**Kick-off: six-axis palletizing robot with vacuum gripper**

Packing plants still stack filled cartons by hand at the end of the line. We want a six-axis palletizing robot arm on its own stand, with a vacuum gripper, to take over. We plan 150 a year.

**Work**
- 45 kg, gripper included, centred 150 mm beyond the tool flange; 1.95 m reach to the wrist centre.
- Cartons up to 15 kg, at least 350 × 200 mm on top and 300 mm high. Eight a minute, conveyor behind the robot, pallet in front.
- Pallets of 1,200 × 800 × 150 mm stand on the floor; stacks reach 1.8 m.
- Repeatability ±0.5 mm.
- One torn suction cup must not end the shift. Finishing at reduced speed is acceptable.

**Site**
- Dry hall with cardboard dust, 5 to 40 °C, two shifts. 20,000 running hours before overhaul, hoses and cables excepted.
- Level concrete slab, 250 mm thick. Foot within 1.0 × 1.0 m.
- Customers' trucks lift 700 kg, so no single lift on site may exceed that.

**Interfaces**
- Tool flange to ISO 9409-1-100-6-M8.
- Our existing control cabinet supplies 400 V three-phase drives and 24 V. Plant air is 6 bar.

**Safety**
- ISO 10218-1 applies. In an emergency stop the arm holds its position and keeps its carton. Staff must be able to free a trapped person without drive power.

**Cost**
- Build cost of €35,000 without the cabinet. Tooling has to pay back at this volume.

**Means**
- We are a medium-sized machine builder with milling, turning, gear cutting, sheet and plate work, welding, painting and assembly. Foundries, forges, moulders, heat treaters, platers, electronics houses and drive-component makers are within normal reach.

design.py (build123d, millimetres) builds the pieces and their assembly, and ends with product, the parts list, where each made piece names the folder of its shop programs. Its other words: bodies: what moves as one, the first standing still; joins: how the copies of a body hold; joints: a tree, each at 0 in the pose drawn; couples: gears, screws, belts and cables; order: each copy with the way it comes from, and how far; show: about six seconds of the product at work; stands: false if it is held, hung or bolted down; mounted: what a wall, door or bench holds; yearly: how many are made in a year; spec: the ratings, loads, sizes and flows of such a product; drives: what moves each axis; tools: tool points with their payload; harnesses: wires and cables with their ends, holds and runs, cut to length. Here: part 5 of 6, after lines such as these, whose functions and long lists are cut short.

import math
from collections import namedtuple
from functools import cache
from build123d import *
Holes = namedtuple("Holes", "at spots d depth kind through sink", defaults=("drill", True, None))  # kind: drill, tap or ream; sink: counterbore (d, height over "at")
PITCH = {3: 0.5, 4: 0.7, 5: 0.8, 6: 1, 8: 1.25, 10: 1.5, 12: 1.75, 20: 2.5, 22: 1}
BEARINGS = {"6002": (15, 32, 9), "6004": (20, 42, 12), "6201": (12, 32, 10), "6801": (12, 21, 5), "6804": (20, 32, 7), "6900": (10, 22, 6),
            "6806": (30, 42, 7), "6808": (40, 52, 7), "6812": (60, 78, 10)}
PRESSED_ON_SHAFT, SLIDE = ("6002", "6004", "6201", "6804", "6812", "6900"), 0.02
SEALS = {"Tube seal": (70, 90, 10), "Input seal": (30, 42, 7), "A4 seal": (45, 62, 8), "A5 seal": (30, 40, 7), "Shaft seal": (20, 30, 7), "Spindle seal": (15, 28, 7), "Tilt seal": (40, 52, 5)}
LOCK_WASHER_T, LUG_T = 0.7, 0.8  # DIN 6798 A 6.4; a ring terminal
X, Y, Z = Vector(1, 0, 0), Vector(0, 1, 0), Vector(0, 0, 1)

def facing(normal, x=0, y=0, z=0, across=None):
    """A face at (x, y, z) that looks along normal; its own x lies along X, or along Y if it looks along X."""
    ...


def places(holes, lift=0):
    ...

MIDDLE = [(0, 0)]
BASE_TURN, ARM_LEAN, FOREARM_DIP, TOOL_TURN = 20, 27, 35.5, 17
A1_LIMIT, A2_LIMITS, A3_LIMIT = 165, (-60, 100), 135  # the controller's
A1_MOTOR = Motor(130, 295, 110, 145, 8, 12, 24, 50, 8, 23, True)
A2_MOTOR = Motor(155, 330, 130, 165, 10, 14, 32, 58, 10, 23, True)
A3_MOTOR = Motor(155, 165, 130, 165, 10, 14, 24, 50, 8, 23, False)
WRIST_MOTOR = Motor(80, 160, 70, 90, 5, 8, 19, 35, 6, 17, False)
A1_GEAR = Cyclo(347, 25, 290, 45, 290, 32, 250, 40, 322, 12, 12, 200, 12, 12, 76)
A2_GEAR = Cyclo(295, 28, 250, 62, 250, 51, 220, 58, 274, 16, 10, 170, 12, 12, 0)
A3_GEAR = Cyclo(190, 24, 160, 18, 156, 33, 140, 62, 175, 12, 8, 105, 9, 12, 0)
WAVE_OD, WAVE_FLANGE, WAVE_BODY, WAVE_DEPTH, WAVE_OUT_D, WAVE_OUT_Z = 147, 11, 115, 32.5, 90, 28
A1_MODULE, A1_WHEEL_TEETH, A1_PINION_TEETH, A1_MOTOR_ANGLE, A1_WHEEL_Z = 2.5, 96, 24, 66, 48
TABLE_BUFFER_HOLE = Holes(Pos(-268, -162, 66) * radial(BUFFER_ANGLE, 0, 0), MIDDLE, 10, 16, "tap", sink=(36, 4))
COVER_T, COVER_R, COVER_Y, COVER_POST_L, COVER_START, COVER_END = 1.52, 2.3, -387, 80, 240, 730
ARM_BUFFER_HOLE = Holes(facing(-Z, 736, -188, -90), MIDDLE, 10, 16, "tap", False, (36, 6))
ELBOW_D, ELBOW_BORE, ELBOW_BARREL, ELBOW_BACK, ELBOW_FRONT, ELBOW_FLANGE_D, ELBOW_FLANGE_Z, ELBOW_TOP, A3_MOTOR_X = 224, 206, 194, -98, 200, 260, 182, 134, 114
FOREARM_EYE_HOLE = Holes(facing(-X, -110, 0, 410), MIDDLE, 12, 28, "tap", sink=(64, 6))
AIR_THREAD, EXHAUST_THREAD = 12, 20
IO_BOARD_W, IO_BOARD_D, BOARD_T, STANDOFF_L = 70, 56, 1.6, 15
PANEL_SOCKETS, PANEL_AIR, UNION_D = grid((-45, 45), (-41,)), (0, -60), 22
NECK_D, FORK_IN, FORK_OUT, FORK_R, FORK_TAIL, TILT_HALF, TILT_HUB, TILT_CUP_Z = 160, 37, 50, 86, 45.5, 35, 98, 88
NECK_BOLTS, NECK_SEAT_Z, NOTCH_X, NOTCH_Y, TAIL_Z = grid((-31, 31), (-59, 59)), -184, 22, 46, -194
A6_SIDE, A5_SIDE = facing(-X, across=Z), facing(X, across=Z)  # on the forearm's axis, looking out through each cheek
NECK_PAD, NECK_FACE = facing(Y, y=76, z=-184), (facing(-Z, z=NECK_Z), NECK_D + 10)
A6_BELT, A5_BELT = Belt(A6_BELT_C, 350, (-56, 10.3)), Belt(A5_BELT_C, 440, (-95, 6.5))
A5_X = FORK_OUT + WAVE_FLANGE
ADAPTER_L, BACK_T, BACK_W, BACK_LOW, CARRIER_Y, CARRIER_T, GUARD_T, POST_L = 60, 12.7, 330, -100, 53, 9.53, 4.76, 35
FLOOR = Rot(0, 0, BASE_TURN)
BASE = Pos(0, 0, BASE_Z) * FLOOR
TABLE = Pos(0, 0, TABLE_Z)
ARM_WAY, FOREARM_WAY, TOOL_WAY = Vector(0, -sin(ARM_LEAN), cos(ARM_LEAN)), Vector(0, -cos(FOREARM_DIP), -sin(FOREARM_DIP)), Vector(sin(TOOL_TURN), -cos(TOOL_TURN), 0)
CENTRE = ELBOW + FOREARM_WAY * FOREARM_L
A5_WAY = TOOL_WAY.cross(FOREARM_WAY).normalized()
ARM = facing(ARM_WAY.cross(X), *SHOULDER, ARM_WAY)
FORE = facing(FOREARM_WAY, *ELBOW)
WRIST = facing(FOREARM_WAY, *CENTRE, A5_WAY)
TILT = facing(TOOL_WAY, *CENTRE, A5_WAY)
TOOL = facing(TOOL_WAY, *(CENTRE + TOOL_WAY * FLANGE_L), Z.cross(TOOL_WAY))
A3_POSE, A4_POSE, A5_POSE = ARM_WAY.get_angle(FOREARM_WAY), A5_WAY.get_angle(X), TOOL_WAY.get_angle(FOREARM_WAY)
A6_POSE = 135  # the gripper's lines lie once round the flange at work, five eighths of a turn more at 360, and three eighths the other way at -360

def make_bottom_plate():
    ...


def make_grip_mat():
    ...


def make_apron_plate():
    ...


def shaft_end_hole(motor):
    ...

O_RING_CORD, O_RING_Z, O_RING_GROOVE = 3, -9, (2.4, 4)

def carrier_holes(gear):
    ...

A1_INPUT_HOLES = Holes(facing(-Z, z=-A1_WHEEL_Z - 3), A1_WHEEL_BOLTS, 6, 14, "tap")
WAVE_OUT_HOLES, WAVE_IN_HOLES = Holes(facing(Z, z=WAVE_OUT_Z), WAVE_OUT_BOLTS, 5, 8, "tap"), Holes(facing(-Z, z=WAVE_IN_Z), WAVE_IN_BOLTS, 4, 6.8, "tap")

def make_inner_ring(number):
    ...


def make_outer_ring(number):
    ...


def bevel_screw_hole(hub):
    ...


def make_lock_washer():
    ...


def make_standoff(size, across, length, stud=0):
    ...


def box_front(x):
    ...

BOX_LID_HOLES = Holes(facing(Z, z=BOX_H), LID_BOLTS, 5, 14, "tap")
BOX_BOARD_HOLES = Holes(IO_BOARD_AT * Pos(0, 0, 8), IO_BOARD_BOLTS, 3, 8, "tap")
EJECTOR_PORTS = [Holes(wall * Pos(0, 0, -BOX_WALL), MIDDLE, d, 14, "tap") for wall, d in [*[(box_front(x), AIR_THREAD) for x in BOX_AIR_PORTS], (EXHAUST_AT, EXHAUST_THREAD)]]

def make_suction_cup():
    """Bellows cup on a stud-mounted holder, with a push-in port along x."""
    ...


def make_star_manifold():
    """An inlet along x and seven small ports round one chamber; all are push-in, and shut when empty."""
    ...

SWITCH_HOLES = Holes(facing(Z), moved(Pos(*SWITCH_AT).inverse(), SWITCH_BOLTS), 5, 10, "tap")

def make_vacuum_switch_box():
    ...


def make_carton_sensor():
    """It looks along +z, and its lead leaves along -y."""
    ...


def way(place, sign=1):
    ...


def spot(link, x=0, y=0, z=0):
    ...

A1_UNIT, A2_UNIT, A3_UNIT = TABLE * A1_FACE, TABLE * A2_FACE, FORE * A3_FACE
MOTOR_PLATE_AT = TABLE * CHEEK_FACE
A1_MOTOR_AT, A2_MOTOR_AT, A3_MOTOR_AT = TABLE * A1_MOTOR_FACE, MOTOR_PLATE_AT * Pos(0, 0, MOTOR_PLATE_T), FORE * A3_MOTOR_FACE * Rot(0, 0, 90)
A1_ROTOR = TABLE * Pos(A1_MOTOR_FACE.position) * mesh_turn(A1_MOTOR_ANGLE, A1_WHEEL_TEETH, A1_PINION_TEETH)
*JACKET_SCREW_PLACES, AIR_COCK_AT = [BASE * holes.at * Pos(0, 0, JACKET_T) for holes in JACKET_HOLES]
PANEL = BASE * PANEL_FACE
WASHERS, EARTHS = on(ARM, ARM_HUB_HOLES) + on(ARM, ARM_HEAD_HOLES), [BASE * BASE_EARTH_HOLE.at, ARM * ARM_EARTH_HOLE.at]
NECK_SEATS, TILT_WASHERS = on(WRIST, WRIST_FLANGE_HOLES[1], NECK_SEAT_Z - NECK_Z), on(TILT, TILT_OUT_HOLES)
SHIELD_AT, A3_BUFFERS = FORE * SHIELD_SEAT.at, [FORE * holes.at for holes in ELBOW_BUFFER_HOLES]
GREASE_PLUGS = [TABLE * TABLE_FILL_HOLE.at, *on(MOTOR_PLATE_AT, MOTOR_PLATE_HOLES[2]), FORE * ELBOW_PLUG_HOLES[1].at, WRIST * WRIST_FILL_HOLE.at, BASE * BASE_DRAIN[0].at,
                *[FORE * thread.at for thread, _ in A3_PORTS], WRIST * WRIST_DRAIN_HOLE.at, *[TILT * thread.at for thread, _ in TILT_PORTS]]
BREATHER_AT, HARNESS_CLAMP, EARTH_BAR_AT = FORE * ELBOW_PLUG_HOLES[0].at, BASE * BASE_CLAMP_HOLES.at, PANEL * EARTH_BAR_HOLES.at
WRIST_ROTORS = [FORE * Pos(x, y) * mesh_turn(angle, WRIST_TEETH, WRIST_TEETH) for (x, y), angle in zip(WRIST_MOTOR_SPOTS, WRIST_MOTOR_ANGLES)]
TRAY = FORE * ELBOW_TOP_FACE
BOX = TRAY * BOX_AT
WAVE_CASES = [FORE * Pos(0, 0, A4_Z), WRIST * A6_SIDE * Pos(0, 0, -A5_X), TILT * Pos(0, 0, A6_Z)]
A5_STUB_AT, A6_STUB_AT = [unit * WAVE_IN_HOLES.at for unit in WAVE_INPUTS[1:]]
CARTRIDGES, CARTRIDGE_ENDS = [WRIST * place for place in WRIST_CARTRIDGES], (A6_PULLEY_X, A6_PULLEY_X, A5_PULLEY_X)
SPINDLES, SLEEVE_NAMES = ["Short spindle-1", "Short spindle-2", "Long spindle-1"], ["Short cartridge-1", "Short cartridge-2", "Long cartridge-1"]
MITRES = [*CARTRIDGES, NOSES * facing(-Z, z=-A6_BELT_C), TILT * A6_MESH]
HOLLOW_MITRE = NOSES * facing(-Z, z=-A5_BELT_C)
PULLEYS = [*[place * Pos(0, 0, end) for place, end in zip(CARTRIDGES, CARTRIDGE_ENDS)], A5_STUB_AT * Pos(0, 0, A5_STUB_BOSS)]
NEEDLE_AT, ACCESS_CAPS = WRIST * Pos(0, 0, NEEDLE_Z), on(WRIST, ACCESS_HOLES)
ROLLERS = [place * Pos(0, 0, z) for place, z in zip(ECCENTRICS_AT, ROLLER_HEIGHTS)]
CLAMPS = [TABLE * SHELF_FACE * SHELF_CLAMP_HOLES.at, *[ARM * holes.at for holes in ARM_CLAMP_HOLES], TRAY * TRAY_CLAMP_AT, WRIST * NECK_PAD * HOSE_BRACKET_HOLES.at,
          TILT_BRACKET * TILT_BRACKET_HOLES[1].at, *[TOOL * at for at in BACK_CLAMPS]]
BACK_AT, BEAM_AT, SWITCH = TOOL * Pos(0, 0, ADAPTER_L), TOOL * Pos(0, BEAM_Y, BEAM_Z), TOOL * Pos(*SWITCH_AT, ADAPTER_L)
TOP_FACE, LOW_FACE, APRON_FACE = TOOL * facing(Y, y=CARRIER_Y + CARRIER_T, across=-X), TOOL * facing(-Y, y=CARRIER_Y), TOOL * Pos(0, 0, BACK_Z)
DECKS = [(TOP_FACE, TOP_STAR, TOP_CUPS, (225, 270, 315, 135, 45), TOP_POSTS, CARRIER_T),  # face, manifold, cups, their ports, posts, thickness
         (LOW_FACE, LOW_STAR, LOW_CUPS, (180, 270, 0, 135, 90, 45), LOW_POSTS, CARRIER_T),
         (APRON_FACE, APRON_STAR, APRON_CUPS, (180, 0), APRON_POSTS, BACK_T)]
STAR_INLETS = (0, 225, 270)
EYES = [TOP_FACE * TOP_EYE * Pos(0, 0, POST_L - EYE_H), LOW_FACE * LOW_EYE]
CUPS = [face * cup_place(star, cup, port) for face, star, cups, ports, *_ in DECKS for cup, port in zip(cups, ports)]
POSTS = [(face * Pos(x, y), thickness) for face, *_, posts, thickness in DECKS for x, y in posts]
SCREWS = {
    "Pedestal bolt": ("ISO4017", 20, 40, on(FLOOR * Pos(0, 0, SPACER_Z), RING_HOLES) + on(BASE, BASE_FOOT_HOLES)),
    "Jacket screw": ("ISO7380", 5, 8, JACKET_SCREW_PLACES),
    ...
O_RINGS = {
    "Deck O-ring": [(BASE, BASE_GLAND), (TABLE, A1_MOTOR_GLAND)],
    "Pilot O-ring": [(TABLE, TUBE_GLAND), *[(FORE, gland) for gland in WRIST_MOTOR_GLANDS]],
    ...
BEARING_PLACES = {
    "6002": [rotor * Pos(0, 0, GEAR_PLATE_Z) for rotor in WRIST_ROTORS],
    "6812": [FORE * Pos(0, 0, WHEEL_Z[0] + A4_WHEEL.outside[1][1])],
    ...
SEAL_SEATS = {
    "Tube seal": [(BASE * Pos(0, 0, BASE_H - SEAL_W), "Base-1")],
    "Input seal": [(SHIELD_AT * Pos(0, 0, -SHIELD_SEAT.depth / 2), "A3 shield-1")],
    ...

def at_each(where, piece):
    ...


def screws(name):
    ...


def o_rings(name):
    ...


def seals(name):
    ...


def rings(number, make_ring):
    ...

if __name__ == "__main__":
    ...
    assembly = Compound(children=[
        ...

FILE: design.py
        LOW_FACE * Pos(0, 0, POST_L) * make_bottom_plate(),  # Bottom plate-1
        LOW_FACE * Pos(0, 0, POST_L + GUARD_T) * make_grip_mat(),  # Grip mat-1
        APRON_FACE * Pos(0, 0, POST_L) * make_apron_plate(),  # Apron plate-1
        *at_each([post for post, _ in POSTS], make_standoff(5, 10, POST_L)),  # Gripper post
        *at_each(CUPS, make_suction_cup()),  # Suction cup
        *at_each([face * Pos(*star) * Rot(0, 0, inlet) for (face, star, *_), inlet in zip(DECKS, STAR_INLETS)], make_star_manifold()),  # Star manifold
        SWITCH * make_vacuum_switch_box(),  # Sensor box-1
        *at_each(EYES, make_carton_sensor()),  # Carton sensor
        *seals("Tube seal"),  # Tube seal
        *seals("Input seal"),  # Input seal
        *seals("A4 seal"),  # A4 seal
        *seals("A5 seal"),  # A5 seal
        *seals("Shaft seal"),  # Shaft seal
        *seals("Spindle seal"),  # Spindle seal
        *seals("Tilt seal"),  # Tilt seal
        *o_rings("Deck O-ring"),  # Deck O-ring
        *o_rings("Pilot O-ring"),  # Pilot O-ring
        *o_rings("Cheek O-ring"),  # Cheek O-ring
        *o_rings("Motor O-ring"),  # Motor O-ring
        *o_rings("Elbow O-ring"),  # Elbow O-ring
        *o_rings("Forearm O-ring"),  # Forearm O-ring
        *o_rings("Neck O-ring"),  # Neck O-ring
        *o_rings("Cartridge O-ring"),  # Cartridge O-ring
        *rings("6002", make_inner_ring),  # Bearing 6002 inner
        *rings("6002", make_outer_ring),  # Bearing 6002 outer
        *rings("6812", make_inner_ring),  # Bearing 6812 inner
        *rings("6812", make_outer_ring),  # Bearing 6812 outer
        *rings("6806", make_inner_ring),  # Bearing 6806 inner
        *rings("6806", make_outer_ring),  # Bearing 6806 outer
        *rings("6804", make_inner_ring),  # Bearing 6804 inner
        *rings("6804", make_outer_ring),  # Bearing 6804 outer
        *rings("6900", make_inner_ring),  # Bearing 6900 inner
        *rings("6900", make_outer_ring),  # Bearing 6900 outer
        *rings("6801", make_inner_ring),  # Bearing 6801 inner
        *rings("6801", make_outer_ring),  # Bearing 6801 outer
        *rings("6201", make_inner_ring),  # Bearing 6201 inner
        *rings("6201", make_outer_ring),  # Bearing 6201 outer
        *rings("6808", make_inner_ring),  # Bearing 6808 inner
        *rings("6808", make_outer_ring),  # Bearing 6808 outer
        *rings("6004", make_inner_ring),  # Bearing 6004 inner
        *rings("6004", make_outer_ring),  # Bearing 6004 outer
        *screws("Pedestal bolt"),  # Pedestal bolt
        *screws("Jacket screw"),  # Jacket screw
        *screws("Panel screw"),  # Panel screw
        *screws("Socket screw"),  # Socket screw
        *screws("Button cover screw"),  # Button cover screw
        *screws("Earth bar screw"),  # Earth bar screw
        *screws("Harness clamp screw"),  # Harness clamp screw
        *screws("Floor screw"),  # Floor screw
        *screws("Earth screw"),  # Earth screw
        *at_each([place * Pos(0, 0, LUG_T) for place in EARTHS], make_lock_washer()),  # Earth lock washer
        *screws("Brake board screw"),  # Brake board screw
        *screws("A1 carrier screw"),  # A1 carrier screw
        *screws("A1 case screw"),  # A1 case screw
        *screws("A1 wheel screw"),  # A1 wheel screw
        *screws("A1 motor screw"),  # A1 motor screw
        *screws("A1 set screw"),  # A1 set screw
        *screws("Cable tube screw"),  # Cable tube screw
        *screws("Shelf screw"),  # Shelf screw
        *screws("A2 case screw"),  # A2 case screw
        *screws("Motor plate screw"),  # Motor plate screw
        *screws("A2 motor screw"),  # A2 motor screw
        *screws("A2 input screw"),  # A2 input screw
        *screws("A3 input screw"),  # A3 input screw
        *screws("A2 carrier screw"),  # A2 carrier screw
        *screws("Hub cap screw"),  # Hub cap screw
        *screws("Cover screw"),  # Cover screw
        *screws("Clamp screw"),  # Clamp screw
        *screws("A3 carrier screw"),  # A3 carrier screw
        *screws("Head cap screw"),  # Head cap screw
        *screws("A3 case screw"),  # A3 case screw
        *screws("A3 motor screw"),  # A3 motor screw
        *screws("Wrist motor screw"),  # Wrist motor screw
        *screws("Pinion set screw"),  # Pinion set screw
        *screws("Sleeve set screw"),  # Sleeve set screw
        *screws("Gear plate screw"),  # Gear plate screw
        *screws("Pillar screw"),  # Pillar screw
        *screws("Forearm screw"),  # Forearm screw
        *screws("Bar screw"),  # Bar screw
        *screws("Wave case screw"),  # Wave case screw
        *screws("Tilt bracket screw"),  # Tilt bracket screw
        *screws("Wave input screw"),  # Wave input screw
        *screws("A4 output screw"),  # A4 output screw
        *screws("A5 output screw"),  # A5 output screw
        *screws("A6 output screw"),  # A6 output screw
        *screws("Neck screw"),  # Neck screw
        *screws("Neck cartridge screw"),  # Neck cartridge screw
        *screws("Cartridge screw"),  # Cartridge screw
        *screws("Mitre set screw"),  # Mitre set screw
        *screws("Pulley screw"),  # Pulley screw
        *screws("Short eccentric screw"),  # Short eccentric screw
        *screws("Long eccentric screw"),  # Long eccentric screw
        *screws("A6 cover screw"),  # A6 cover screw
        *screws("Dome screw"),  # Dome screw
        *screws("A5 cover screw"),  # A5 cover screw
        *screws("Hose bracket screw"),  # Hose bracket screw
        *screws("Tray screw"),  # Tray screw
        *screws("Box screw"),  # Box screw
        *screws("Regulator screw"),  # Regulator screw
        *screws("Ejector screw"),  # Ejector screw
        *screws("Valve board screw"),  # Valve board screw
        *screws("Lid screw"),  # Lid screw
        *screws("Adapter screw"),  # Adapter screw
        *screws("Back plate screw"),  # Back plate screw
        *screws("Beam screw"),  # Beam screw
        *screws("Carrier screw"),  # Carrier screw
        *screws("Post screw"),  # Post screw
        *screws("Guard screw"),  # Guard screw
        *screws("Switch screw"),  # Switch screw
        *screws("Sensor screw"),  # Sensor screw
    ])


# ================================================================ pieces
RED, SILVER, BLACK = "#d42a10 paint", "#c9ccd0 paint", "black paint"
S235, GEAR_STEEL, A356, ALU = "mild steel S235", "case-hardening steel 16MnCr5", "aluminium A356", "aluminium 6061-T6"
MADE = [
    (S235, RED, ["Floor plate", "Pedestal tube", "Pedestal ring", "Spacer foot ring", "Spacer tube", "Motor plate", "Conduit shelf", "Conduit bar", "Hub cap"]),
    ("steel DC01", RED, ["Base jacket", "Base floor", "Cable cover"]),
    ("cast iron", RED, ["Base"]),
    ("ductile iron", RED, ["Turntable"]),
    (A356, RED, ["Upper arm", "Elbow housing", "Forearm"]),
    (A356, SILVER, ["Wrist housing", "Tilting body", "A5 belt cover", "A6 belt cover"]),
    (S235, "zinc steel", ["Connector plate", "Hose bracket", "Tilt bracket", "Pulley washer"]),
    (S235, "#2b3538 paint", ["Box tray"]),
    (GEAR_STEEL, "steel", ["A1 wheel", "A1 pinion", "A4 wheel", "A5 wheel", "A6 wheel", "Wrist pinion", "A5 nose", "A6 nose"]),
    ("structural steel S355", "steel", ["A4 tube", "A5 tube", "A6 tube", "A4 socket", "A5 socket", "A6 socket", "Cable tube"]),
    ("steel C45", "steel", ["Pinion shaft", "Coupling sleeve", "Short spindle", "Long spindle", "A5 stub", "A6 stub", "Short cartridge", "Long cartridge", "Stop pin", "Stop peg", "Buffer pin",
                            "A4 hub", "Neck cartridge", "Short eccentric", "Long eccentric", "Tension roller"]),
    ("steel C45", "nickel", ["Tool flange"]),
    (ALU, "#e8ecf4 paint", ["Head cap"]),
    (ALU, SILVER, ["Wrist flange"]),
    (ALU, "aluminium", ["Gear plate", "Bearing plate", "Pillar", "A3 shield", "Gripper adapter", "Back plate", "Gripper beam", "Carrier plate", "Top plate", "Bottom plate", "Apron plate"]),
    ("rubber NBR", "black rubber", ["A5 gasket", "A6 gasket", "Grip mat"]),
    ("FR4", "green", ["Brake board", "Valve board"]),
]


def tapped(*groups):
    return [{"male": False, "d": h.d, "pitch": PITCH[h.d], "from": spot(place), "to": spot(place, z=-h.depth)} for h in groups if h.kind == "tap" for place in places(h)]


def stud(d, length):
    return [{"male": True, "d": d, "pitch": PITCH[d], "from": (0, 0, 0), "to": (0, 0, -length)}]


def bought(name, material, finish, grams, threads=()):
    return {"bought": name, "material": material, "finish": finish, "grams": grams, **({"threads": threads} if threads else {})}


def servo(axis, motor, rating, brake, case, rotor):
    name = f"AC servo motor 400 V, {rating}, with 24 V spring brake of {brake} N m, shaft seal, resolver and thermistor"
    return {f"{axis} motor": bought(name, "aluminium", BLACK, case), f"{axis} rotor": bought(name, "steel", "steel", rotor, tapped(shaft_end_hole(motor)))}


def cycloidal(axis, gear, rating, case, carrier, shaft):
    name = f"cycloidal reducer with angular-contact main bearings and lip seal, {rating}"
    return {f"{axis} reducer case": bought(name, "alloy steel", RED, case), f"{axis} reducer carrier": bought(name, "alloy steel", "blackened steel", carrier, tapped(carrier_holes(gear))),
            f"{axis} reducer input": bought(name, "alloy steel", "steel", shaft, tapped(A1_INPUT_HOLES) if gear.bore else ()),
            f"{axis} O-ring": {"bought": f"ORING {gear.body - 2 * O_RING_GROOVE[0]:g}x{O_RING_CORD}"}}


def strain_wave(prefix, rating):
    name = f"strain wave reducer, sealed hollow unit 32 with crossed roller bearing and flanges to order, {rating}"
    return {f"{prefix} case": bought(name, "alloy steel", "bright steel", 3060), f"{prefix} output": bought(name, "bearing steel", "bright steel", 900, tapped(WAVE_OUT_HOLES)),
            f"{prefix} generator": bought(name, "alloy steel", "bright steel", 300, tapped(WAVE_IN_HOLES))}


def through(size, length, depth=None):
    return tapped(Holes(facing(Z, z=length), MIDDLE, size, depth or length, "tap"))


THIN_BEARINGS = {"6806": 26, "6808": 32, "6812": 104}  # grams
PIECES = {
    **{name: {"folder": name.lower().replace(" ", "_"), "material": material, "finish": finish} for material, finish, names in MADE for name in names},
    **{name: {"bought": f"{standard} M{size}x{length}"} for name, (standard, size, length, _) in SCREWS.items()},
    **{name: {"bought": f"ORING {gland.d}x{gland.cord}"} for name, ((_, gland), *_) in O_RINGS.items()},
    **{f"Bearing {number} {side}": bought("thin section bearing {} x {} x {}, radial, sealed".format(*BEARINGS[number]), "bearing steel", "ground steel", THIN_BEARINGS[number] / 2)
       if number in THIN_BEARINGS else {"bought": f"BEARING {number}"} for number in BEARINGS for side in ("inner", "outer")},
    **servo("A1", A1_MOTOR, "3.5 kW, 11 N m, 3000 rpm, 130 flange", 12, 14500, 5000),
    **servo("A2", A2_MOTOR, "5.5 kW, 18 N m, 3000 rpm, 155 flange", 32, 21000, 8000),
    **servo("A3", A3_MOTOR, "2.5 kW, 8 N m, 3000 rpm, short, 155 flange", 18, 10000, 3000),
    **servo("Wrist", WRIST_MOTOR, "1 kW, 3.2 N m, 3000 rpm (5000 at most), 80 flange", 4.5, 2900, 900),
    **cycloidal("A1", A1_GEAR, "hollow, 37.5 to 1, 1960 N m, peak 4900", 20000, 30000, 2200),
    **cycloidal("A2", A2_GEAR, "two-stage, 160 to 1, 3100 N m, peak 7800", 13000, 31000, 1000),
    **cycloidal("A3", A3_GEAR, "two-stage, 135 to 1, 1000 N m, peak 2500, long input gear with a ground shank", 3000, 8500, 1400),
    **strain_wave("Wave", "high-torque, 80 to 1, 217 N m average, peak 395"),
    **strain_wave("A6 wave", "50 to 1, 108 N m average, peak 216"),
    "Floor anchor": bought("bonded floor anchor M20 with nut and washer", "steel", "zinc steel", 220),
    "Harness grommet": bought("split strain-relief grommet 62 x 36", "rubber", "black rubber", 70),
    "Conduit bush": bought("split cable bush 44 x 30", "rubber", "black rubber", 16),
    "Conduit clamp": bought("hinged conduit clamp, size 29, with a rubber star that grips the lines", "PA6", "black plastic", 45),
    "Trunk clamp": bought("hinged conduit clamp, size 36", "PA6", "black plastic", 50),
    "Harness clamp": bought("hinged strain-relief clamp for a bundle of 36 mm, rubber-lined", "PA6", "black plastic", 50),
    **{name: bought("rotary shaft seal {} x {} x {}, type A, FKM".format(*SEALS[name]), "rubber FKM", "black rubber", grams) for name, grams in zip(SEALS, (30, 8, 16, 7, 5, 6, 8))},
    "Needle seal": bought("sealing ring for a needle bearing G10x14x3, 10 x 14 x 3", "rubber NBR", "black rubber", 0.4),
    **{f"Needle bearing {part}": bought("drawn cup needle bearing HK1010, 10 x 14 x 10", material, "bright steel", grams)
       for part, material, grams in (("cup", "case-hardened sheet steel", 2.25), ("needles", "bearing steel 100Cr6 needles in a steel cage", 1.84))},
    "Breather": bought("gearbox vent valve M10, opens at 0.05 bar", "brass", "brass", 16, stud(10, 8)),
    "Lifting eye": bought("swivel eye bolt M12 x 24, 500 kg in any direction", "alloy steel", "zinc steel", 150, stud(12, 24)),
    "Access cap": bought("sealing plug for a 10.5 hole", "rubber NBR", "black rubber", 0.8),
    "Earth bar": bought("earth bar with 16 push-in ways for up to 4 mm2, 104 x 9 x 12", "brass", "brass", 75),
    "Stop sleeve": bought("polyurethane bush for a 36 pin, 48 x 25, 92 Shore A", "rubber", "black rubber", 24),
    "Rubber buffer": bought("rubber buffer 34 x 20, M10 stud", "rubber", "black rubber", 40, stud(10, 12)),
    "A3 buffer": bought("polyurethane buffer 40 x 30, 95 Shore A, M10 stud", "rubber", "black rubber", 70, stud(10, 12)),
    "Buffer block": bought("polyurethane block buffer 82 x 82 x 85 for a 36 pin, 92 Shore A", "rubber", "black rubber", 610),
    "Panel socket": bought("heavy-duty bulkhead socket, size 16B, crimp insert of 32 poles and earth, 16 A, 500 V", "aluminium", "grey paint", 230),
    "Signal socket": bought("heavy-duty bulkhead socket, size 16B, crimp insert of 72 poles and earth, 10 A, 250 V", "aluminium", "grey paint", 230),
    "Button cover": bought("inspection window 158 x 68 with gasket and latched lid, IP65", "polycarbonate", "clear", 65),
    "Air inlet": bought("bulkhead push-in union 10 mm", "brass", "nickel", 100, stud(UNION_D, 18)),
    "Air cock": bought("shut-off cock with push-in ports 10 mm, on an M5 stud", "PA6-GF30", "black plastic", 55, stud(5, 8)),
    "Air inlet nut": bought("thin locknut for a bulkhead union, 22 x 1", "brass", "nickel", 11, through(UNION_D, 5)),
    "Board standoff": bought("hexagon standoff M3 x 15, tapped through", "brass", "brass", 2.4, through(3, STANDOFF_L)),

    "Cover post": bought("male-female hexagon standoff M5 x 80", "steel", "zinc steel", 54, stud(5, 10) + through(5, COVER_POST_L, 12)),
    "Gripper post": bought("hexagon standoff M5 x 35, tapped through", "aluminium", "aluminium", 6.3, through(5, POST_L)),
    "Grease plug": bought("sealing screw plug M10, hexagon socket", "steel", "blackened steel", 8, stud(10, 8)),
    "Carrier washer": {"bought": "ISO7089 M12"},  # 300 HV: they spread 70 kN each over the aluminium
    "Flange washer": {"bought": "ISO7089 M8"},
    "Output washer": {"bought": "ISO7089 M5"},
    "Circlip": bought("circlip for a shaft DIN471 12 x 1", "spring steel", "blackened steel", 0.5),
    "Earth lock washer": bought("serrated lock washer DIN6798 A 6.4", "spring steel", "zinc steel", 0.4),
    "Dowel": {"bought": "ISO2338 8x20"},
    "Pedestal dowel": {"bought": "ISO2338 12x24"},
    "Hollow mitre key": bought("parallel key DIN6885-3 A 5 x 3 x 14", "steel C45", "steel", 1.5),
    "Pinion key": bought("parallel key DIN6885 A 6 x 6 x 20", "steel C45", "steel", 5.3),
    "Mitre key": bought("parallel key DIN6885 A 4 x 4 x 14", "steel C45", "steel", 1.7),
    "Pulley key": bought("parallel key DIN6885 A 4 x 4 x 18", "steel C45", "steel", 2.2),
    "Mitre gear": bought("stock mitre gear, module 1.5, 24 teeth, hardened, bore 12 with keyway", "alloy steel", "blackened steel", 50, tapped(bevel_screw_hole(22))),
    "Hollow mitre gear": bought("stock mitre gear, module 1.5, 24 teeth, hardened, bore 17 with keyway 5 to DIN6885-3", "alloy steel", "blackened steel", 50, tapped(bevel_screw_hole(27))),
    "Pulley": bought("timing pulley HTD 5M, 24 teeth, 15 mm belt, steel, without hub, bore 12 with keyway", "steel C45", "blackened steel", 140),
    **{f"{axis} belt": {**bought(f"timing belt HTD 5M, 15 wide, endless, {belt.length} long", "rubber", "black rubber", 20), "flexible": True}
       for axis, belt in (("A5", A5_BELT), ("A6", A6_BELT))},
    **{f"Thrust bearing {part}": bought("miniature thrust ball bearing F10-18M, 10 x 18 x 5.5", "bearing steel", "ground steel", grams) for part, grams in (("seat", 3.6), ("race", 1.8))},
    "Cover plug": bought("sealing cap for a 32 bore", "rubber NBR", "#34444c plastic", 5),
    "Valve box": bought("die-cast enclosure 236 x 120 x 72, drilled to order", "aluminium", "#c4c4c0 paint", 700, tapped(BOX_LID_HOLES, BOX_BOARD_HOLES)),
    "Valve box lid": bought("lid with gasket for enclosure 236 x 120", "aluminium", "#c4c4c0 paint", 320),
    "Ejector block": bought("two-channel multi-stage vacuum ejector block, 680 Nl/min a channel (60 at 0.65 bar), each with filter, non-return valve, air valve (normally open) "
                            "and blow-off valve (normally shut), solenoids 24 V 1.5 W", "aluminium", "aluminium", 850, tapped(*EJECTOR_PORTS)),
    "Air fitting": bought("push-in fitting 10 mm, M12, long coated thread", "brass", "nickel", 22, stud(AIR_THREAD, 13)),
    "Silencer": bought("sintered exhaust silencer M20, long coated thread", "brass", "brass", 55, stud(EXHAUST_THREAD, 13)),
    "Gland nut": bought("locknut for a cable gland, 12 x 1.5", "brass", "nickel", 2, [{**thread, "pitch": 1.5} for thread in through(12, 3)]),
    "Cable gland": {"bought": "GLAND M12"},
    "Regulator": bought("miniature pressure regulator, 0.5 to 8 bar, push-in ports 10 mm", "PA6-GF30", "black plastic", 70),
    "Suction cup": bought("bellows suction cup 50 mm, nitrile, 73 N at 0.5 bar, on holder with M8 stud and 4 mm side port", "rubber NBR", "black rubber", 32, stud(8, 8)),
    "Star manifold": bought("round manifold, self-closing push-in ports, one of 10 mm and seven of 4 mm, M8 stud", "aluminium", "black plastic", 55, stud(8, 8)),
    "Sensor box": bought("sensor box 24 V with two vacuum switches, two M8 inputs and an M12 socket", "ABS", "#d9dce2 plastic", 350, tapped(SWITCH_HOLES)),
    "Carton sensor": bought("miniature diffuse light sensor 24 V, PNP, background suppressed beyond 30 mm, with lead and M8 plug", "ABS", "#d8cfa8 plastic", 8),
}
for name in ("Pedestal bolt", "Guard screw", "Post screw", "Lid screw"):
    PIECES[name]["finish"] = "zinc steel"


def some(name, *numbers):
    return [f"{name}-{n}" for n in numbers]


def run(name, first, last):
    return some(name, *range(first, last + 1))


def every(*names):
    """All screws of each name, and the one copy of each other piece."""
    return [copy for name in names for copy in run(name, 1, len(SCREWS[name][3]) if name in SCREWS else 1)]


CLAMP_NAMES = run("Trunk clamp", 1, 3) + run("Conduit clamp", 1, 5)


def clamps(*numbers):
    return [copy for n in numbers for copy in (CLAMP_NAMES[n - 1], *some("Clamp screw", 2 * n - 1, 2 * n))]


def mitre(n):
    return [f"Mitre {part}-{n}" for part in ("gear", "key", "set screw")]


def pulley(n):
    return [f"{name}-{n}" for name in ("Pulley", "Pulley key", "Pulley washer", "Pulley screw")]


# ================================================================ bodies, joins and joints
ECCENTRICS = every("Short eccentric", "Long eccentric")
BOX_FITTINGS, CAP_NAMES = run("Air fitting", 1, 3), run("Access cap", 1, len(ACCESS_CAPS))
BODIES = {
    "ground": ["Floor plate-1"],
    "turntable": [*every("Turntable", "Stop peg", "Cable tube", "Cable tube screw", "A1 reducer case", "A1 O-ring", "A1 case screw", "A1 motor", "A1 motor screw", "Conduit shelf", "Shelf screw",
                         "Motor plate", "Motor plate screw", "A2 motor", "A2 motor screw", "A2 reducer case", "A2 O-ring", "A2 case screw"),
                  *clamps(1), *run("Grease plug", 1, 3), *some("Dowel", 1, 2), "Harness grommet-1", "Rubber buffer-1", "Deck O-ring-2", *every("Pilot O-ring", "Cheek O-ring", "Motor O-ring")],
    "upper arm": [*every("Upper arm", "A2 reducer carrier", "A2 carrier screw", "Hub cap", "Hub cap screw", "Head cap", "Head cap screw", "Cable cover", "Cover screw",
                         "A3 reducer carrier", "A3 carrier screw"), *run("Cover post", 1, 4), *clamps(2, 3), *run("Carrier washer", 1, len(WASHERS)), "Rubber buffer-2", "Buffer block-1", "Buffer pin-1",
                  "Earth screw-2", "Earth lock washer-2"],
    "forearm": [*every("Elbow housing", "Forearm", "Forearm screw", "Gear plate", "Gear plate screw", "A3 reducer case", "A3 O-ring", "A3 case screw", "A3 motor", "A3 motor screw",
                       "Wrist motor screw", "Conduit bar", "Bar screw", "Conduit bush", "Box tray", "Tray screw", "Valve box", "Box screw", "Valve box lid", "Lid screw", "Valve board",
                       "Valve board screw", "Ejector block", "Ejector screw", "Regulator", "Regulator screw", "Wave case", "Bearing 6812 outer"),
                *run("Wrist motor", 1, 3), *run("Bearing 6002 outer", 1, 3), *run("Wave case screw", 1, 12), *BOX_FITTINGS, *some("Cable gland", 1, 2), *clamps(4), *some("Grease plug", 4, 7, 8),
                *some("Gland nut", 1, 2), *run("Pilot O-ring", 2, 4), "Motor O-ring-2", *every("Elbow O-ring", "Forearm O-ring", "Silencer", "A3 shield", "Input seal"),
                "Bearing 6806 outer-2", *some("A3 buffer", 1, 2), *run("Dowel", 4, 7), *run("Flange washer", 1, 10),
                *every("Breather", "Lifting eye", "A4 seal", "Bearing plate", "Pillar screw"), *run("Pillar", 1, 3), *run("Bearing 6804 outer", 3, 6)],
    "wrist": [*every("Wrist housing", "Wrist flange", "Wave output", "A4 output screw", "Neck screw", "Cartridge screw", "A5 belt cover", "A5 cover screw", "A6 belt cover", "A6 cover screw",
                     "A5 belt", "A6 belt", "Hose bracket", "Hose bracket screw", "Bearing 6900 outer", "Bearing 6808 inner", "Neck cartridge", "Neck cartridge screw", "A5 gasket", "A6 gasket"),
              *SLEEVE_NAMES, *run("Bearing 6201 outer", 1, 6), "Wave case-2", *run("Wave case screw", 13, 24), *some("Cover plug", 1, 2), *clamps(5), *some("Grease plug", 5, 9),
              *ECCENTRICS, *every("Short eccentric screw", "Long eccentric screw", "Neck O-ring", "Dome screw"), *run("Bearing 6801 inner", 1, 4), *some("Cartridge O-ring", 1, 2),
              "Dowel-8", *run("Flange washer", 11, 14), "Bearing 6804 outer-2", "Bearing 6004 outer-2", "Shaft seal-2", *run("Spindle seal", 1, 3), *some("Circlip", 4, 5), *CAP_NAMES],
    "tilting body": [*every("Tilting body", "Tilt seal", "A5 output screw", "A6 wave case", "Bearing 6808 outer", "Bearing 6004 outer"), "Wave output-2", *run("Wave case screw", 25, 34),
                     *run("Output washer", 1, len(TILT_WASHERS)), *some("Grease plug", 10, 11), *every("Tilt bracket", "Tilt bracket screw"), *clamps(6)],
    "gripper": [*every("Tool flange", "A6 wave output", "A6 output screw", "Gripper adapter", "Adapter screw", "Back plate", "Back plate screw", "Gripper beam", "Beam screw", "Carrier plate",
                       "Carrier screw", "Top plate", "Bottom plate", "Apron plate", "Post screw", "Guard screw", "Sensor box", "Switch screw", "Grip mat", "Sensor screw"),
                *run("Gripper post", 1, len(POSTS)), *run("Suction cup", 1, len(CUPS)), *run("Star manifold", 1, 3), *clamps(7, 8), "Dowel-3", *some("Carton sensor", 1, 2)],
    "A1 input": every("A1 reducer input", "A1 wheel", "A1 wheel screw"),
    "A1 rotor": every("A1 rotor", "A1 pinion", "A1 set screw"),
    "A2 rotor": every("A2 rotor", "A2 reducer input", "A2 input screw"),
    "A3 rotor": every("A3 rotor", "A3 reducer input", "A3 input screw") + ["Bearing 6806 inner-2"],
    **{f"A{n + 3} rotor": [*[f"{name}-{n}" for name in ("Wrist rotor", "Coupling sleeve", "Pinion shaft", "Wrist pinion", "Pinion set screw", "Bearing 6002 inner")],
                           *some("Pinion key", 2 * n - 1, 2 * n), *some("Sleeve set screw", 2 * n - 1, 2 * n), f"Bearing 6804 inner-{n + 2}"] for n in (1, 2, 3)},
    "A4 shaft": every("A4 wheel", "A4 tube", "A4 socket", "A4 hub", "Wave generator", "Bearing 6812 inner", "Bearing 6806 outer", "A5 seal") + run("Wave input screw", 1, 6),
    "A5 shaft": [*every("A5 wheel", "A5 tube", "A5 socket", "A5 nose", "Hollow mitre gear", "Hollow mitre key", "Bearing 6806 inner", "Bearing 6804 outer", "Shaft seal",
                        "Thrust bearing seat", "Needle bearing cup", "Needle seal"), "Mitre set screw-6", "Bearing 6804 inner-2", "Bearing 6004 inner-2"],
    "A6 shaft": [*every("A6 wheel", "A6 tube", "A6 socket", "A6 nose", "Bearing 6900 inner", "Thrust bearing race", "Needle bearing needles"), *some("Bearing 6804 inner", 1, 6), *mitre(4)],
    **{body: [SPINDLES[n - 1], *mitre(n), *pulley(n), f"Circlip-{n}", *some("Bearing 6201 inner", 2 * n - 1, 2 * n)] for n, body in enumerate(("A6 idler", "A6 cross", "A5 cross"), 1)},
    **{body: [f"Tension roller-{n}", *some("Bearing 6801 outer", 2 * n - 1, 2 * n)] for n, body in enumerate(("A6 roller", "A5 roller"), 1)},
    "A5 input": ["A5 stub-1", "Wave generator-2", *run("Wave input screw", 7, 12), *pulley(4)],
    "A6 input": [*every("A6 stub", "A6 wave generator", "Bearing 6004 inner"), *run("Wave input screw", 13, 18), *mitre(5)],
}
# bearing: shaft and housing of each copy
BEARING_SEATS = {
    "6002": [(shaft, "Gear plate-1") for shaft in run("Pinion shaft", 1, 3)], "6812": [("A4 wheel-1", "Gear plate-1")],
    "6806": [("A5 wheel-1", "A4 wheel-1"), ("A3 reducer input-1", "A3 shield-1")],
    "6804": [("A6 wheel-1", "A5 wheel-1"), ("A5 nose-1", "Neck cartridge-1"), *[(shaft, "Bearing plate-1") for shaft in (*run("Pinion shaft", 1, 3), "A6 wheel-1")]],
    "6900": [("A6 nose-1", "Wrist housing-1")], "6801": [pair for pair in zip(ECCENTRICS, some("Tension roller", 1, 2)) for _ in range(2)],
    "6201": [pair for pair in zip(SPINDLES, SLEEVE_NAMES) for _ in range(2)], "6808": [("Short cartridge-1", "Tilting body-1")],
    "6004": [("A6 stub-1", "Tilting body-1"), ("A5 nose-1", "Neck cartridge-1")],
}
WELDMENTS = {"pedestal": every("Floor plate", "Pedestal tube", "Pedestal ring"), "spacer": [*every("Spacer foot ring", "Spacer tube"), "Pedestal ring-2"],  # MAG fillet welds
             **{f"{axis} shaft": every(f"{axis} wheel", f"{axis} tube", f"{axis} socket") for axis in ("A4", "A5", "A6")}}  # TIG
# between two wheels both rings of a bearing turn under the load, so the sliding one is set with a releasable retaining compound
BONDED = ("6806", "6804")
JOINS = [
    *[[a, b, "weld"] for copies in WELDMENTS.values() for a, b in zip(copies, copies[1:])],
    *[[f"Bearing {number} inner-{n}", shaft, "press"] if number in PRESSED_ON_SHAFT else [f"Bearing {number} outer-{n}", housing, "press"]
      for number, seats in BEARING_SEATS.items() for n, (shaft, housing) in enumerate(seats, 1)],
    *[[f"Bearing {number} outer-1", housing, "glue"] if number in PRESSED_ON_SHAFT else [f"Bearing {number} inner-1", shaft, "glue"]
      for number in BONDED for shaft, housing in BEARING_SEATS[number][:1]],
    *[[f"{name}-{n}", housing, "press"] for name, seats in SEAL_SEATS.items() for n, (_, housing) in enumerate(seats, 1)],
    # the dowels (m6) are drawn at their nominal sizes
    *[[copy, seat, "press"] for seat, copies in {
        "Pedestal ring-1": some("Pedestal dowel", 1, 2), "Pedestal ring-2": some("Pedestal dowel", 3, 4), "Base-1": ["Stop pin-1"], "Stop pin-1": ["Stop sleeve-1"],
        "Turntable-1": [*some("Dowel", 1, 2), "Stop peg-1"], "Cable tube-1": ["Harness grommet-1"], "Buffer pin-1": ["Buffer block-1"],
        "Forearm-1": run("Dowel", 4, 7), "Wrist flange-1": ["Dowel-8"], "Tool flange-1": ["Dowel-3"], "A5 nose-1": every("Needle bearing cup", "Needle seal"),
        "Wrist housing-1": CAP_NAMES, "A6 belt cover-1": ["Cover plug-1"], "A5 belt cover-1": ["Cover plug-2"]}.items() for copy in copies],
    ["Buffer pin-1", "Upper arm-1", "glue"], ["A3 shield-1", "Elbow housing-1", "glue"],  # retaining compound, which also seals the shield
    ["Grip mat-1", "Bottom plate-1", "glue"],  # contact adhesive
    *[[f"Circlip-{n}", shaft, "snap"] for n, shaft in enumerate(SPINDLES + ECCENTRICS, 1)],
    ["Conduit bush-1", "Conduit bar-1", "snap"],
]


def hinge(name, carrier, moves, at, axis, limits=None, pose=0):
    return {"name": name, "type": "hinge", "on": carrier, "moves": moves, "at": tuple(at), "axis": tuple(axis), **({"range": [round(end - pose, 1) for end in limits]} if limits else {})}


def spindle(name, carrier, place, z=0):
    return hinge(name, carrier, name, spot(place, z=z), way(place))


# The ranges are the controller's limits; A1, A2 and A3 have buffered stops just beyond them.
JOINTS = [
    hinge("A1", "ground", "turntable", spot(TABLE), Z, (-A1_LIMIT, A1_LIMIT), -BASE_TURN),
    hinge("A2", "turntable", "upper arm", spot(A2_UNIT), X, A2_LIMITS, ARM_LEAN),
    hinge("A3", "upper arm", "forearm", spot(A3_UNIT), X, (-A3_LIMIT, A3_LIMIT), A3_POSE),
    hinge("A4", "forearm", "wrist", spot(WAVE_CASES[0], z=WAVE_FLANGE), FOREARM_WAY, (-180, 180), -A4_POSE),
    hinge("A5", "wrist", "tilting body", CENTRE, A5_WAY, (-120, 120), -A5_POSE),
    hinge("A6", "tilting body", "gripper", spot(WAVE_CASES[2], z=WAVE_FLANGE), TOOL_WAY, (-360, 360), A6_POSE),
    spindle("A1 input", "turntable", TABLE), spindle("A1 rotor", "turntable", A1_ROTOR), spindle("A2 rotor", "turntable", A2_MOTOR_AT), spindle("A3 rotor", "forearm", A3_MOTOR_AT),
    *[spindle(f"A{n} rotor", "forearm", rotor, ELBOW_BACK) for n, rotor in enumerate(WRIST_ROTORS, 4)],
    # the A5 and A6 shafts run in the forearm too, and the A6 idler's bearings sit in the wrist; each is counted from the link whose gear it drives
    spindle("A4 shaft", "forearm", WAVE_CASES[0]), spindle("A5 shaft", "wrist", BEARING_PLACES["6004"][1]), spindle("A6 shaft", "wrist", BEARING_PLACES["6900"][0]),
    *[spindle(name, carrier, place, FORK_IN) for name, carrier, place in zip(("A6 idler", "A6 cross", "A5 cross"), ("tilting body", "wrist", "wrist"), CARTRIDGES)],
    spindle("A6 roller", "wrist", ROLLERS[0]), spindle("A5 roller", "wrist", ROLLERS[1]),
    spindle("A5 input", "wrist", WRIST * A5_SIDE, A5_X), spindle("A6 input", "tilting body", WAVE_CASES[2]),
]


def couple(follows, drive, ratio, follower, driver, **more):
    return {"follows": follows, "drive": drive, "ratio": ratio, "between": [follower, driver], **more}


ROLLER_RATIO = 1.27  # from the roots of the pulley's teeth; on the belt's pitch line it is 1.35
# A turn of A4 also turns the A5 and A6 rotors 1 to 1, and a tilt of A5 the A6 rotor; the controller makes up for it, and the couples leave it out
COUPLES = [
    couple("A1 input", "A1", 37.5, "A1 reducer input-1", "A1 reducer carrier-1", unit=True),
    couple("A1 rotor", "A1 input", -A1_WHEEL_TEETH / A1_PINION_TEETH, "A1 pinion-1", "A1 wheel-1"),
    couple("A2 rotor", "A2", 160, "A2 reducer input-1", "A2 reducer carrier-1", unit=True),
    couple("A3 rotor", "A3", -135, "A3 reducer input-1", "A3 reducer carrier-1", unit=True),
    couple("A4 shaft", "A4", -80, "Wave generator-1", "Wave output-1", unit=True),
    couple("A4 rotor", "A4 shaft", -1, "Wrist pinion-1", "A4 wheel-1"),
    couple("A5 input", "A5", -80, "Wave generator-2", "Wave output-2", unit=True),
    couple("A5 cross", "A5 input", 1, "Pulley-3", "Pulley-4", belt="A5 belt-1"),
    couple("A5 roller", "A5 input", -ROLLER_RATIO, "Tension roller-2", "Pulley-4", belt="A5 belt-1", crossed=True),  # the rollers run on the backs of the belts
    couple("A5 shaft", "A5 cross", 1, "Hollow mitre gear-1", "Mitre gear-3"),
    couple("A5 rotor", "A5 shaft", -1, "Wrist pinion-2", "A5 wheel-1"),
    couple("A6 input", "A6", -50, "A6 wave generator-1", "A6 wave output-1", unit=True),
    couple("A6 idler", "A6 input", -1, "Mitre gear-1", "Mitre gear-5"),
    couple("A6 cross", "A6 idler", 1, "Pulley-2", "Pulley-1", belt="A6 belt-1"),
    couple("A6 roller", "A6 cross", -ROLLER_RATIO, "Tension roller-1", "Pulley-2", belt="A6 belt-1", crossed=True),
    couple("A6 shaft", "A6 cross", 1, "Mitre gear-4", "Mitre gear-2"),
    couple("A6 rotor", "A6 shaft", -1, "Wrist pinion-3", "A6 wheel-1"),
]
DRIVES = [
    {"joint": joint, "by": by, "rated": rated, "peak": peak, "speed": speed, "brake": True, **more} for joint, by, rated, peak, speed, more in (
        ("A1", every("A1 motor", "A1 rotor"), 1300, 2500, 120, {}),
        ("A2", every("A2 motor", "A2 rotor"), 2500, 5000, 110, {}),
        ("A3", every("A3 motor", "A3 rotor"), 900, 1800, 130, {}),
        ("A4", ["Wrist motor-1", "Wrist rotor-1"], 175, 300, 240, {}),
        ("A5", ["Wrist motor-2", "Wrist rotor-2"], 175, 300, 240, {"with": "A4"}),
        ("A6", ["Wrist motor-3", "Wrist rotor-3"], 75, 150, 340, {"with": "A5"}))  # and with A4
]


# ================================================================ order of assembly
def put(copies, place=None, travel=0):
    """Copies come in along the z axis of place, from behind it if travel is negative."""
    copies = [copies] if isinstance(copies, str) else copies
    return {"put": copies, **({"from": way(place, math.copysign(1, travel)), "travel": abs(travel)} if travel else {})}


def drive_in(name, first=1, last=None):
    _, _, length, where = SCREWS[name]
    return put(run(name, first, last or len(where)), where[first - 1], length + 2)


def one_by_one(name, first, last):
    return [drive_in(name, n, n) for n in range(first, last + 1)]


def fit(copies, place, travel, *screws_of):
    return [put(copies, place, travel), drive_in(*screws_of)]


def group(name, *steps):
    return {"group": name, "steps": list(steps)}


def bearing(number, n, travel):
    return put([f"Bearing {number} inner-{n}", f"Bearing {number} outer-{n}"], BEARING_PLACES[number][n - 1], travel)


def o_ring(name, n=1, travel=10):
    link, gland = O_RINGS[name][n - 1]
    return put(f"{name}-{n}", link * gland.at, travel)


def seal(name, n, travel):
    return put(f"{name}-{n}", SEAL_SEATS[name][n - 1][0], travel)


def plugs(*numbers):
    return [put(f"Grease plug-{n}", GREASE_PLUGS[n - 1], 25) for n in numbers]


def foot_bolt(n):
    """The base's bolts come in from the side, below the turntable's rim."""
    x, y, _ = spot(SCREWS["Pedestal bolt"][3][n - 1])
    return {"put": [f"Pedestal bolt-{n}"], "path": [(0, 0, 45), (x / 3, y / 3, 0)]}


def neck_screw(n):
    """It is laid into its notch from the side."""
    _, y = NECK_BOLTS[n - 1]
    return {"put": [f"Neck screw-{n}"], "path": [tuple(Vector(spot(WRIST, *move)) - WRIST.position) for move in ((0, 0, 32), (0, 0.7 * y, 0))]}


def tensioner(n):
    place, eccentric = ROLLERS[n - 1], ECCENTRICS[n - 1]
    return [group(f"tensioner {n}", put(f"Tension roller-{n}"), bearing("6801", 2 * n - 1, 20), bearing("6801", 2 * n, 15), put(eccentric, place, -20), put(f"Circlip-{n + 3}", place, 8)),
            *fit(f"@tensioner {n}", place, 90, eccentric.replace("-1", " screw"))]


def weldment(name, place):
    first, *others = WELDMENTS[name]
    return group(name, put(first), *[put(piece, place, 40) for piece in others])


def reducer(axis, place, parts=("case", "carrier"), more=()):
    return group(f"{axis} reducer", put(every(*[f"{axis} reducer {part}" for part in parts])), put(f"{axis} O-ring-1", place, -80), *more)


def motor_with_gear(axis, place, travel):
    return [group(f"{axis} drive", put(every(f"{axis} motor", f"{axis} rotor")), put(f"{axis} reducer input-1", place, -60), put(f"{axis} input screw-1", place, -travel)),
            *fit(f"@{axis} drive", place, travel, f"{axis} motor screw")]


def clamp(n):
    return fit(CLAMP_NAMES[n - 1], CLAMPS[n - 1], 30, "Clamp screw", 2 * n - 1, 2 * n)


def mitre_on(n, travel):
    gear, key, _ = mitre(n)
    return [put(key, MITRES[n - 1] * facing(X), 8), *fit(gear, MITRES[n - 1], travel, "Mitre set screw", n, n)]


def pulley_on(n):
    place, (wheel, key, washer, _) = PULLEYS[n - 1], pulley(n)
    return [put(key, place * facing(X), 8), put(wheel, place, 25), *fit(washer, place, 8, "Pulley screw", n, n)]


def cartridge(n):
    place = CARTRIDGES[n - 1]
    return [group(f"spindle {n}", put(SPINDLES[n - 1]), bearing("6201", 2 * n - 1, -35), *mitre_on(n, -25), put(f"Circlip-{n}", place, -5)),
            group(f"cartridge {n}", put(SLEEVE_NAMES[n - 1]), put(f"@spindle {n}", place, -115), seal("Spindle seal", n, -95), bearing("6201", 2 * n, 35), *pulley_on(n)),
            *fit(f"@cartridge {n}", place, 60, "Cartridge screw", 4 * n - 3, 4 * n)]


def spur_pair(n, *on_wheel):
    """A wheel with its long shaft and its pinion shaft go into the gear plate from behind."""
    rotor, shaft = WRIST_ROTORS[n - 1], f"A{n + 3} shaft"
    return [group(shaft, *weldment(shaft, FORE)["steps"], *on_wheel), put(f"@{shaft}", FORE, -520),
            group(f"pinion {n}", put(f"Pinion shaft-{n}"), bearing("6804", n + 2, -160), put(some("Pinion key", 2 * n - 1, 2 * n), rotor * facing(X), 10),
                  *fit(f"Wrist pinion-{n}", rotor, 110, "Pinion set screw", n, n), bearing("6002", n, 15)), put(f"@pinion {n}", FORE, -40)]


def wrist_motor(n):
    return [o_ring("Pilot O-ring", n + 1), *fit([f"Wrist motor-{n}", f"Wrist rotor-{n}"], FORE, -45, "Wrist motor screw", 4 * n - 3, 4 * n)]


def deck(n, first_cup):
    face, _, cups, *_ = DECKS[n - 1]
    return [put([*run("Suction cup", first_cup, first_cup + len(cups) - 1), f"Star manifold-{n}"], face, 12)]


def posts(n):
    return fit(run("Gripper post", 4 * n - 3, 4 * n), DECKS[n - 1][0], 10, "Post screw", 4 * n - 3, 4 * n)


FOREARM_UNIT = group(
    "forearm", put("Forearm-1"), put(run("Dowel", 4, 7), FORE, -15), o_ring("Forearm O-ring"),
    group("gear plate", put("Gear plate-1"), seal("A4 seal", 1, -15)), *fit("@gear plate", FORE, -20, "Gear plate screw"),
    *spur_pair(1, seal("A5 seal", 1, 20), bearing("6806", 1, -15), bearing("6812", 1, 400)), *spur_pair(2, seal("Shaft seal", 1, 20)),
    *spur_pair(3, bearing("6804", 1, 500), bearing("6804", 6, -15)), put(run("Pillar", 1, 3), FORE, -110), *fit("Bearing plate-1", FORE, -160, "Pillar screw"),
    *[step for n in (1, 2, 3) for step in fit(f"Coupling sleeve-{n}", FORE, -40, "Sleeve set screw", 2 * n - 1, 2 * n)],
    group("A4 drive", put(every("Wave case", "Wave output", "Wave generator")), put("A4 hub-1", FORE, -10), *one_by_one("Wave input screw", 1, 6)),
    *fit("@A4 drive", FORE, 120, "Wave case screw", 1, 12), put("Lifting eye-1", FORE * FOREARM_EYE_HOLE.at, 30))
WRIST_UNIT = group(
    "wrist", put("Wrist housing-1"), o_ring("Neck O-ring", 1, 20), o_ring("Cartridge O-ring"), o_ring("Cartridge O-ring", 2),
    group("A5 nose", put("A5 nose-1"), put(every("Needle bearing cup", "Needle bearing needles"), WRIST, -35), put("Needle seal-1", WRIST, -25), bearing("6804", 2, 50)),
    group("A6 nose", put("A6 nose-1"), *mitre_on(4, -65), bearing("6900", 1, 15), put(every("Thrust bearing seat", "Thrust bearing race"), WRIST, -95)),
    group("neck", put("Neck cartridge-1"), seal("Shaft seal", 2, 30), put("@A5 nose", WRIST, -50), bearing("6004", 2, 35), put("Hollow mitre key-1", HOLLOW_MITRE * facing(X), 8),
          *fit("Hollow mitre gear-1", WRIST, 25, "Mitre set screw", 6, 6), put("@A6 nose", WRIST, 90)),
    *fit("@neck", WRIST, -130, "Neck cartridge screw"),
    group("A6 drive", put(every("A6 wave case", "A6 wave output", "A6 wave generator")), *fit("A6 stub-1", TILT, -10, "Wave input screw", 13, 18), bearing("6004", 1, -40), *mitre_on(5, -25)),
    group("tilt", put("Tilting body-1"), bearing("6808", 1, 20), seal("Tilt seal", 1, -15), *fit("@A6 drive", TILT, 120, "Wave case screw", 25, 34),
          group("tilt clamp", put("Tilt bracket-1"), *clamp(6)), *fit("@tilt clamp", TILT, 30, "Tilt bracket screw"),
          *fit("Tool flange-1", TOOL, 20, "A6 output screw"), put("Dowel-3", TOOL, 15), put(run("Output washer", 1, len(TILT_WASHERS)), TILT_WASHERS[0], 30), *plugs(10, 11)),
    put("@tilt", TILT, 150),
    *fit(["Wave case-2", "Wave output-2", "Wave generator-2"], A5_STUB_AT, 40, "Wave case screw", 13, 24), put(every("A5 output screw"), CARTRIDGES[0], 100), put(CAP_NAMES, CARTRIDGES[0], 12),
    *fit("A5 stub-1", A5_STUB_AT, 10, "Wave input screw", 7, 12), *pulley_on(4), *cartridge(1), *cartridge(2), *cartridge(3),
    {"put": every("A5 belt", "A6 belt"), "in_place": "wound"},  # endless belts, rolled slack over the pulleys' flanges by hand
    *tensioner(1), *tensioner(2),
    put("A6 gasket-1", CARTRIDGES[0], 50), *fit("A6 belt cover-1", CARTRIDGES[0], 50, "A6 cover screw"), drive_in("Dome screw"),
    put("A5 gasket-1", CARTRIDGES[2], 100), *fit("A5 belt cover-1", CARTRIDGES[2], 100, "A5 cover screw"),
    put("Cover plug-1", CARTRIDGES[0], 15), put("Cover plug-2", CARTRIDGES[2], 15), *plugs(5, 9))
ROBOT_UNIT = group(
    "robot",
    reducer("A1", A1_UNIT, ("case", "carrier", "input"), fit("A1 wheel-1", TABLE, 30, "A1 wheel screw")),
    group("base", put("Base-1"), put(["Tube seal-1", "Stop pin-1"], BASE, 130), put("Stop sleeve-1", BASE, 45), o_ring("Deck O-ring"), *plugs(6),
          put("Base jacket-1", BASE, 340), *one_by_one("Jacket screw", 1, len(JACKET_SCREW_PLACES)),
          put("Air cock-1", AIR_COCK_AT, 10)),
    put("Turntable-1"), put("Stop peg-1", TABLE, -45), o_ring("Pilot O-ring", 1, 90), *fit("Cable tube-1", TABLE, -120, "Cable tube screw"), *fit("@A1 reducer", TABLE, -160, "A1 case screw"),
    *fit("@base", TABLE, -80, "A1 carrier screw"), *fit("Harness clamp-1", HARNESS_CLAMP, 30, "Harness clamp screw"),
    put(["Harness grommet-1", "Grease plug-1"], TABLE, 30), put("Rubber buffer-1", TABLE_BUFFER_HOLE.at, 20), o_ring("Deck O-ring", 2),
    group("A1 drive", put(every("A1 motor", "A1 rotor")), *fit("A1 pinion-1", TABLE, -50, "A1 set screw")), *fit("@A1 drive", TABLE, 70, "A1 motor screw"),
    reducer("A2", A2_UNIT), *fit("@A2 reducer", A2_UNIT, 180, "A2 case screw"),
    put(some("Dowel", 1, 2), MOTOR_PLATE_AT, 20), o_ring("Cheek O-ring"), *fit("Motor plate-1", MOTOR_PLATE_AT, 40, "Motor plate screw"), put(some("Grease plug", 2, 3), MOTOR_PLATE_AT, 15),
    put("Upper arm-1", A2_UNIT, 60), *fit(run("Carrier washer", 1, A2_GEAR.out_count), A2_UNIT, 210, "A2 carrier screw"), o_ring("Motor O-ring"), *motor_with_gear("A2", A2_MOTOR_AT, 190),
    *fit("Hub cap-1", A2_UNIT, 20, "Hub cap screw"), put("Rubber buffer-2", ARM * ARM_BUFFER_HOLE.at, 20), put("Buffer pin-1", A2_UNIT, -220), put("Buffer block-1", A2_UNIT, -70),
    *fit("Conduit shelf-1", TABLE, 10, "Shelf screw"), *clamp(1), *clamp(2), *clamp(3), put(run("Cover post", 1, 4), A2_UNIT, 20),
    FOREARM_UNIT,
    reducer("A3", A3_UNIT),
    group("shield", put("A3 shield-1"), bearing("6806", 2, 20), put("Input seal-1", SHIELD_AT, 15)),
    group("elbow", put("Elbow housing-1"), put("@shield", SHIELD_AT, 80), o_ring("Elbow O-ring"), put("@forearm", FORE, 300), *[put(washer, FORE, -10) for washer in run("Flange washer", 1, 10)],
          *one_by_one("Forearm screw", 1, 10), *fit("Conduit bar-1", FORE, -12, "Bar screw"), put("Conduit bush-1", FORE, -20), put("Breather-1", BREATHER_AT, 25),
          *fit("@A3 reducer", A3_UNIT, 250, "A3 case screw"), *plugs(4, 7, 8), *[put(f"A3 buffer-{n}", place, 15) for n, place in enumerate(A3_BUFFERS, 1)]),
    put("@elbow", A3_UNIT, -60), *fit(run("Carrier washer", A2_GEAR.out_count + 1, len(WASHERS)), A3_UNIT, 100, "A3 carrier screw"),
    o_ring("Motor O-ring", 2), *motor_with_gear("A3", A3_MOTOR_AT, 280), *fit("Head cap-1", A3_UNIT, 20, "Head cap screw"), *wrist_motor(1), *wrist_motor(2), *wrist_motor(3),
    *fit("Wrist flange-1", WRIST, 20, "A4 output screw"), put("Dowel-8", WRIST, 15),
    # the wrist is plugged on with the forearm hanging down, while the motors are turned until the splines meet
    WRIST_UNIT, put("@wrist", WRIST, 60), *[put(washer, WRIST, 10) for washer in run("Flange washer", 11, 14)], *map(neck_screw, range(1, 5)),
    *fit("Hose bracket-1", WRIST * NECK_PAD, 20, "Hose bracket screw"), *clamp(5),
    *fit("Box tray-1", TRAY, 40, "Tray screw"), group("valve box", put("Valve box-1"), *fit("Ejector block-1", TRAY, 80, "Ejector screw"), put("Silencer-1", TRAY, -22)),
    *fit("@valve box", TRAY, 40, "Box screw"), *fit("Valve board-1", TRAY, 70, "Valve board screw"),
    put([*BOX_FITTINGS, *some("Cable gland", 1, 2)], BOX * box_front(0), 16), put(some("Gland nut", 1, 2), BOX * box_front(0), -8),
    *[step for n, place in enumerate(EARTHS, 1) for step in fit(f"Earth lock washer-{n}", place, 12, "Earth screw", n, n)],
    *fit("Regulator-1", TRAY, 30, "Regulator screw"), *clamp(4),
    group("panel", put("Connector plate-1"), *fit(every("Panel socket", "Signal socket"), PANEL, 20, "Socket screw"), put("Air inlet-1", PANEL, 25), put("Air inlet nut-1", PANEL, -20),
          *fit("Earth bar-1", PANEL, -20, "Earth bar screw"), *fit(run("Board standoff", 1, 6), PANEL, -10, "Brake board screw", 1, 6),
          *fit("Brake board-1", PANEL, -25, "Brake board screw", 7, 12), *fit("Button cover-1", PANEL, 20, "Button cover screw")),
    *fit("@panel", PANEL, 60, "Panel screw"), *fit("Base floor-1", BASE, -20, "Floor screw"), *fit("Cable cover-1", A2_UNIT, 90, "Cover screw"))
ORDER = [
    *weldment("pedestal", FLOOR)["steps"], put(run("Floor anchor", 1, 8), FLOOR, 60), put(some("Pedestal dowel", 1, 2), FLOOR, 15),
    weldment("spacer", FLOOR), put("@spacer", FLOOR, 60), *one_by_one("Pedestal bolt", 1, 12), put(some("Pedestal dowel", 3, 4), FLOOR, 15),
    ROBOT_UNIT, put("@robot", FLOOR, 60), *map(foot_bolt, range(13, 25)),
    *fit("Gripper adapter-1", TOOL, 20, "Adapter screw"),
    group("back", put("Back plate-1"), *fit("Sensor box-1", TOOL, -20, "Switch screw"), *posts(3), *deck(3, 12), *clamp(7), *clamp(8)),
    *fit("@back", TOOL, 100, "Back plate screw"), *fit("Gripper beam-1", TOOL, 20, "Beam screw"),
    group("carrier", put("Carrier plate-1"), *fit("Carton sensor-2", LOW_FACE, 20, "Sensor screw", 3, 4), *posts(1), *posts(2), *deck(1, 1), *deck(2, 6)),
    *fit("@carrier", TOOL, 60, "Carrier screw"),
    group("sole", put("Bottom plate-1"), put("Grip mat-1", LOW_FACE, 10)), group("top", put("Top plate-1"), *fit("Carton sensor-1", TOP_FACE, -20, "Sensor screw", 1, 2)),
    *[step for n, guard in ((3, "Apron plate-1"), (2, "@sole"), (1, "@top")) for step in fit(guard, DECKS[n - 1][0], 12, "Guard screw", 4 * n - 3, 4 * n)],
    *fit("Valve box lid-1", TRAY, 20, "Lid screw"),
]
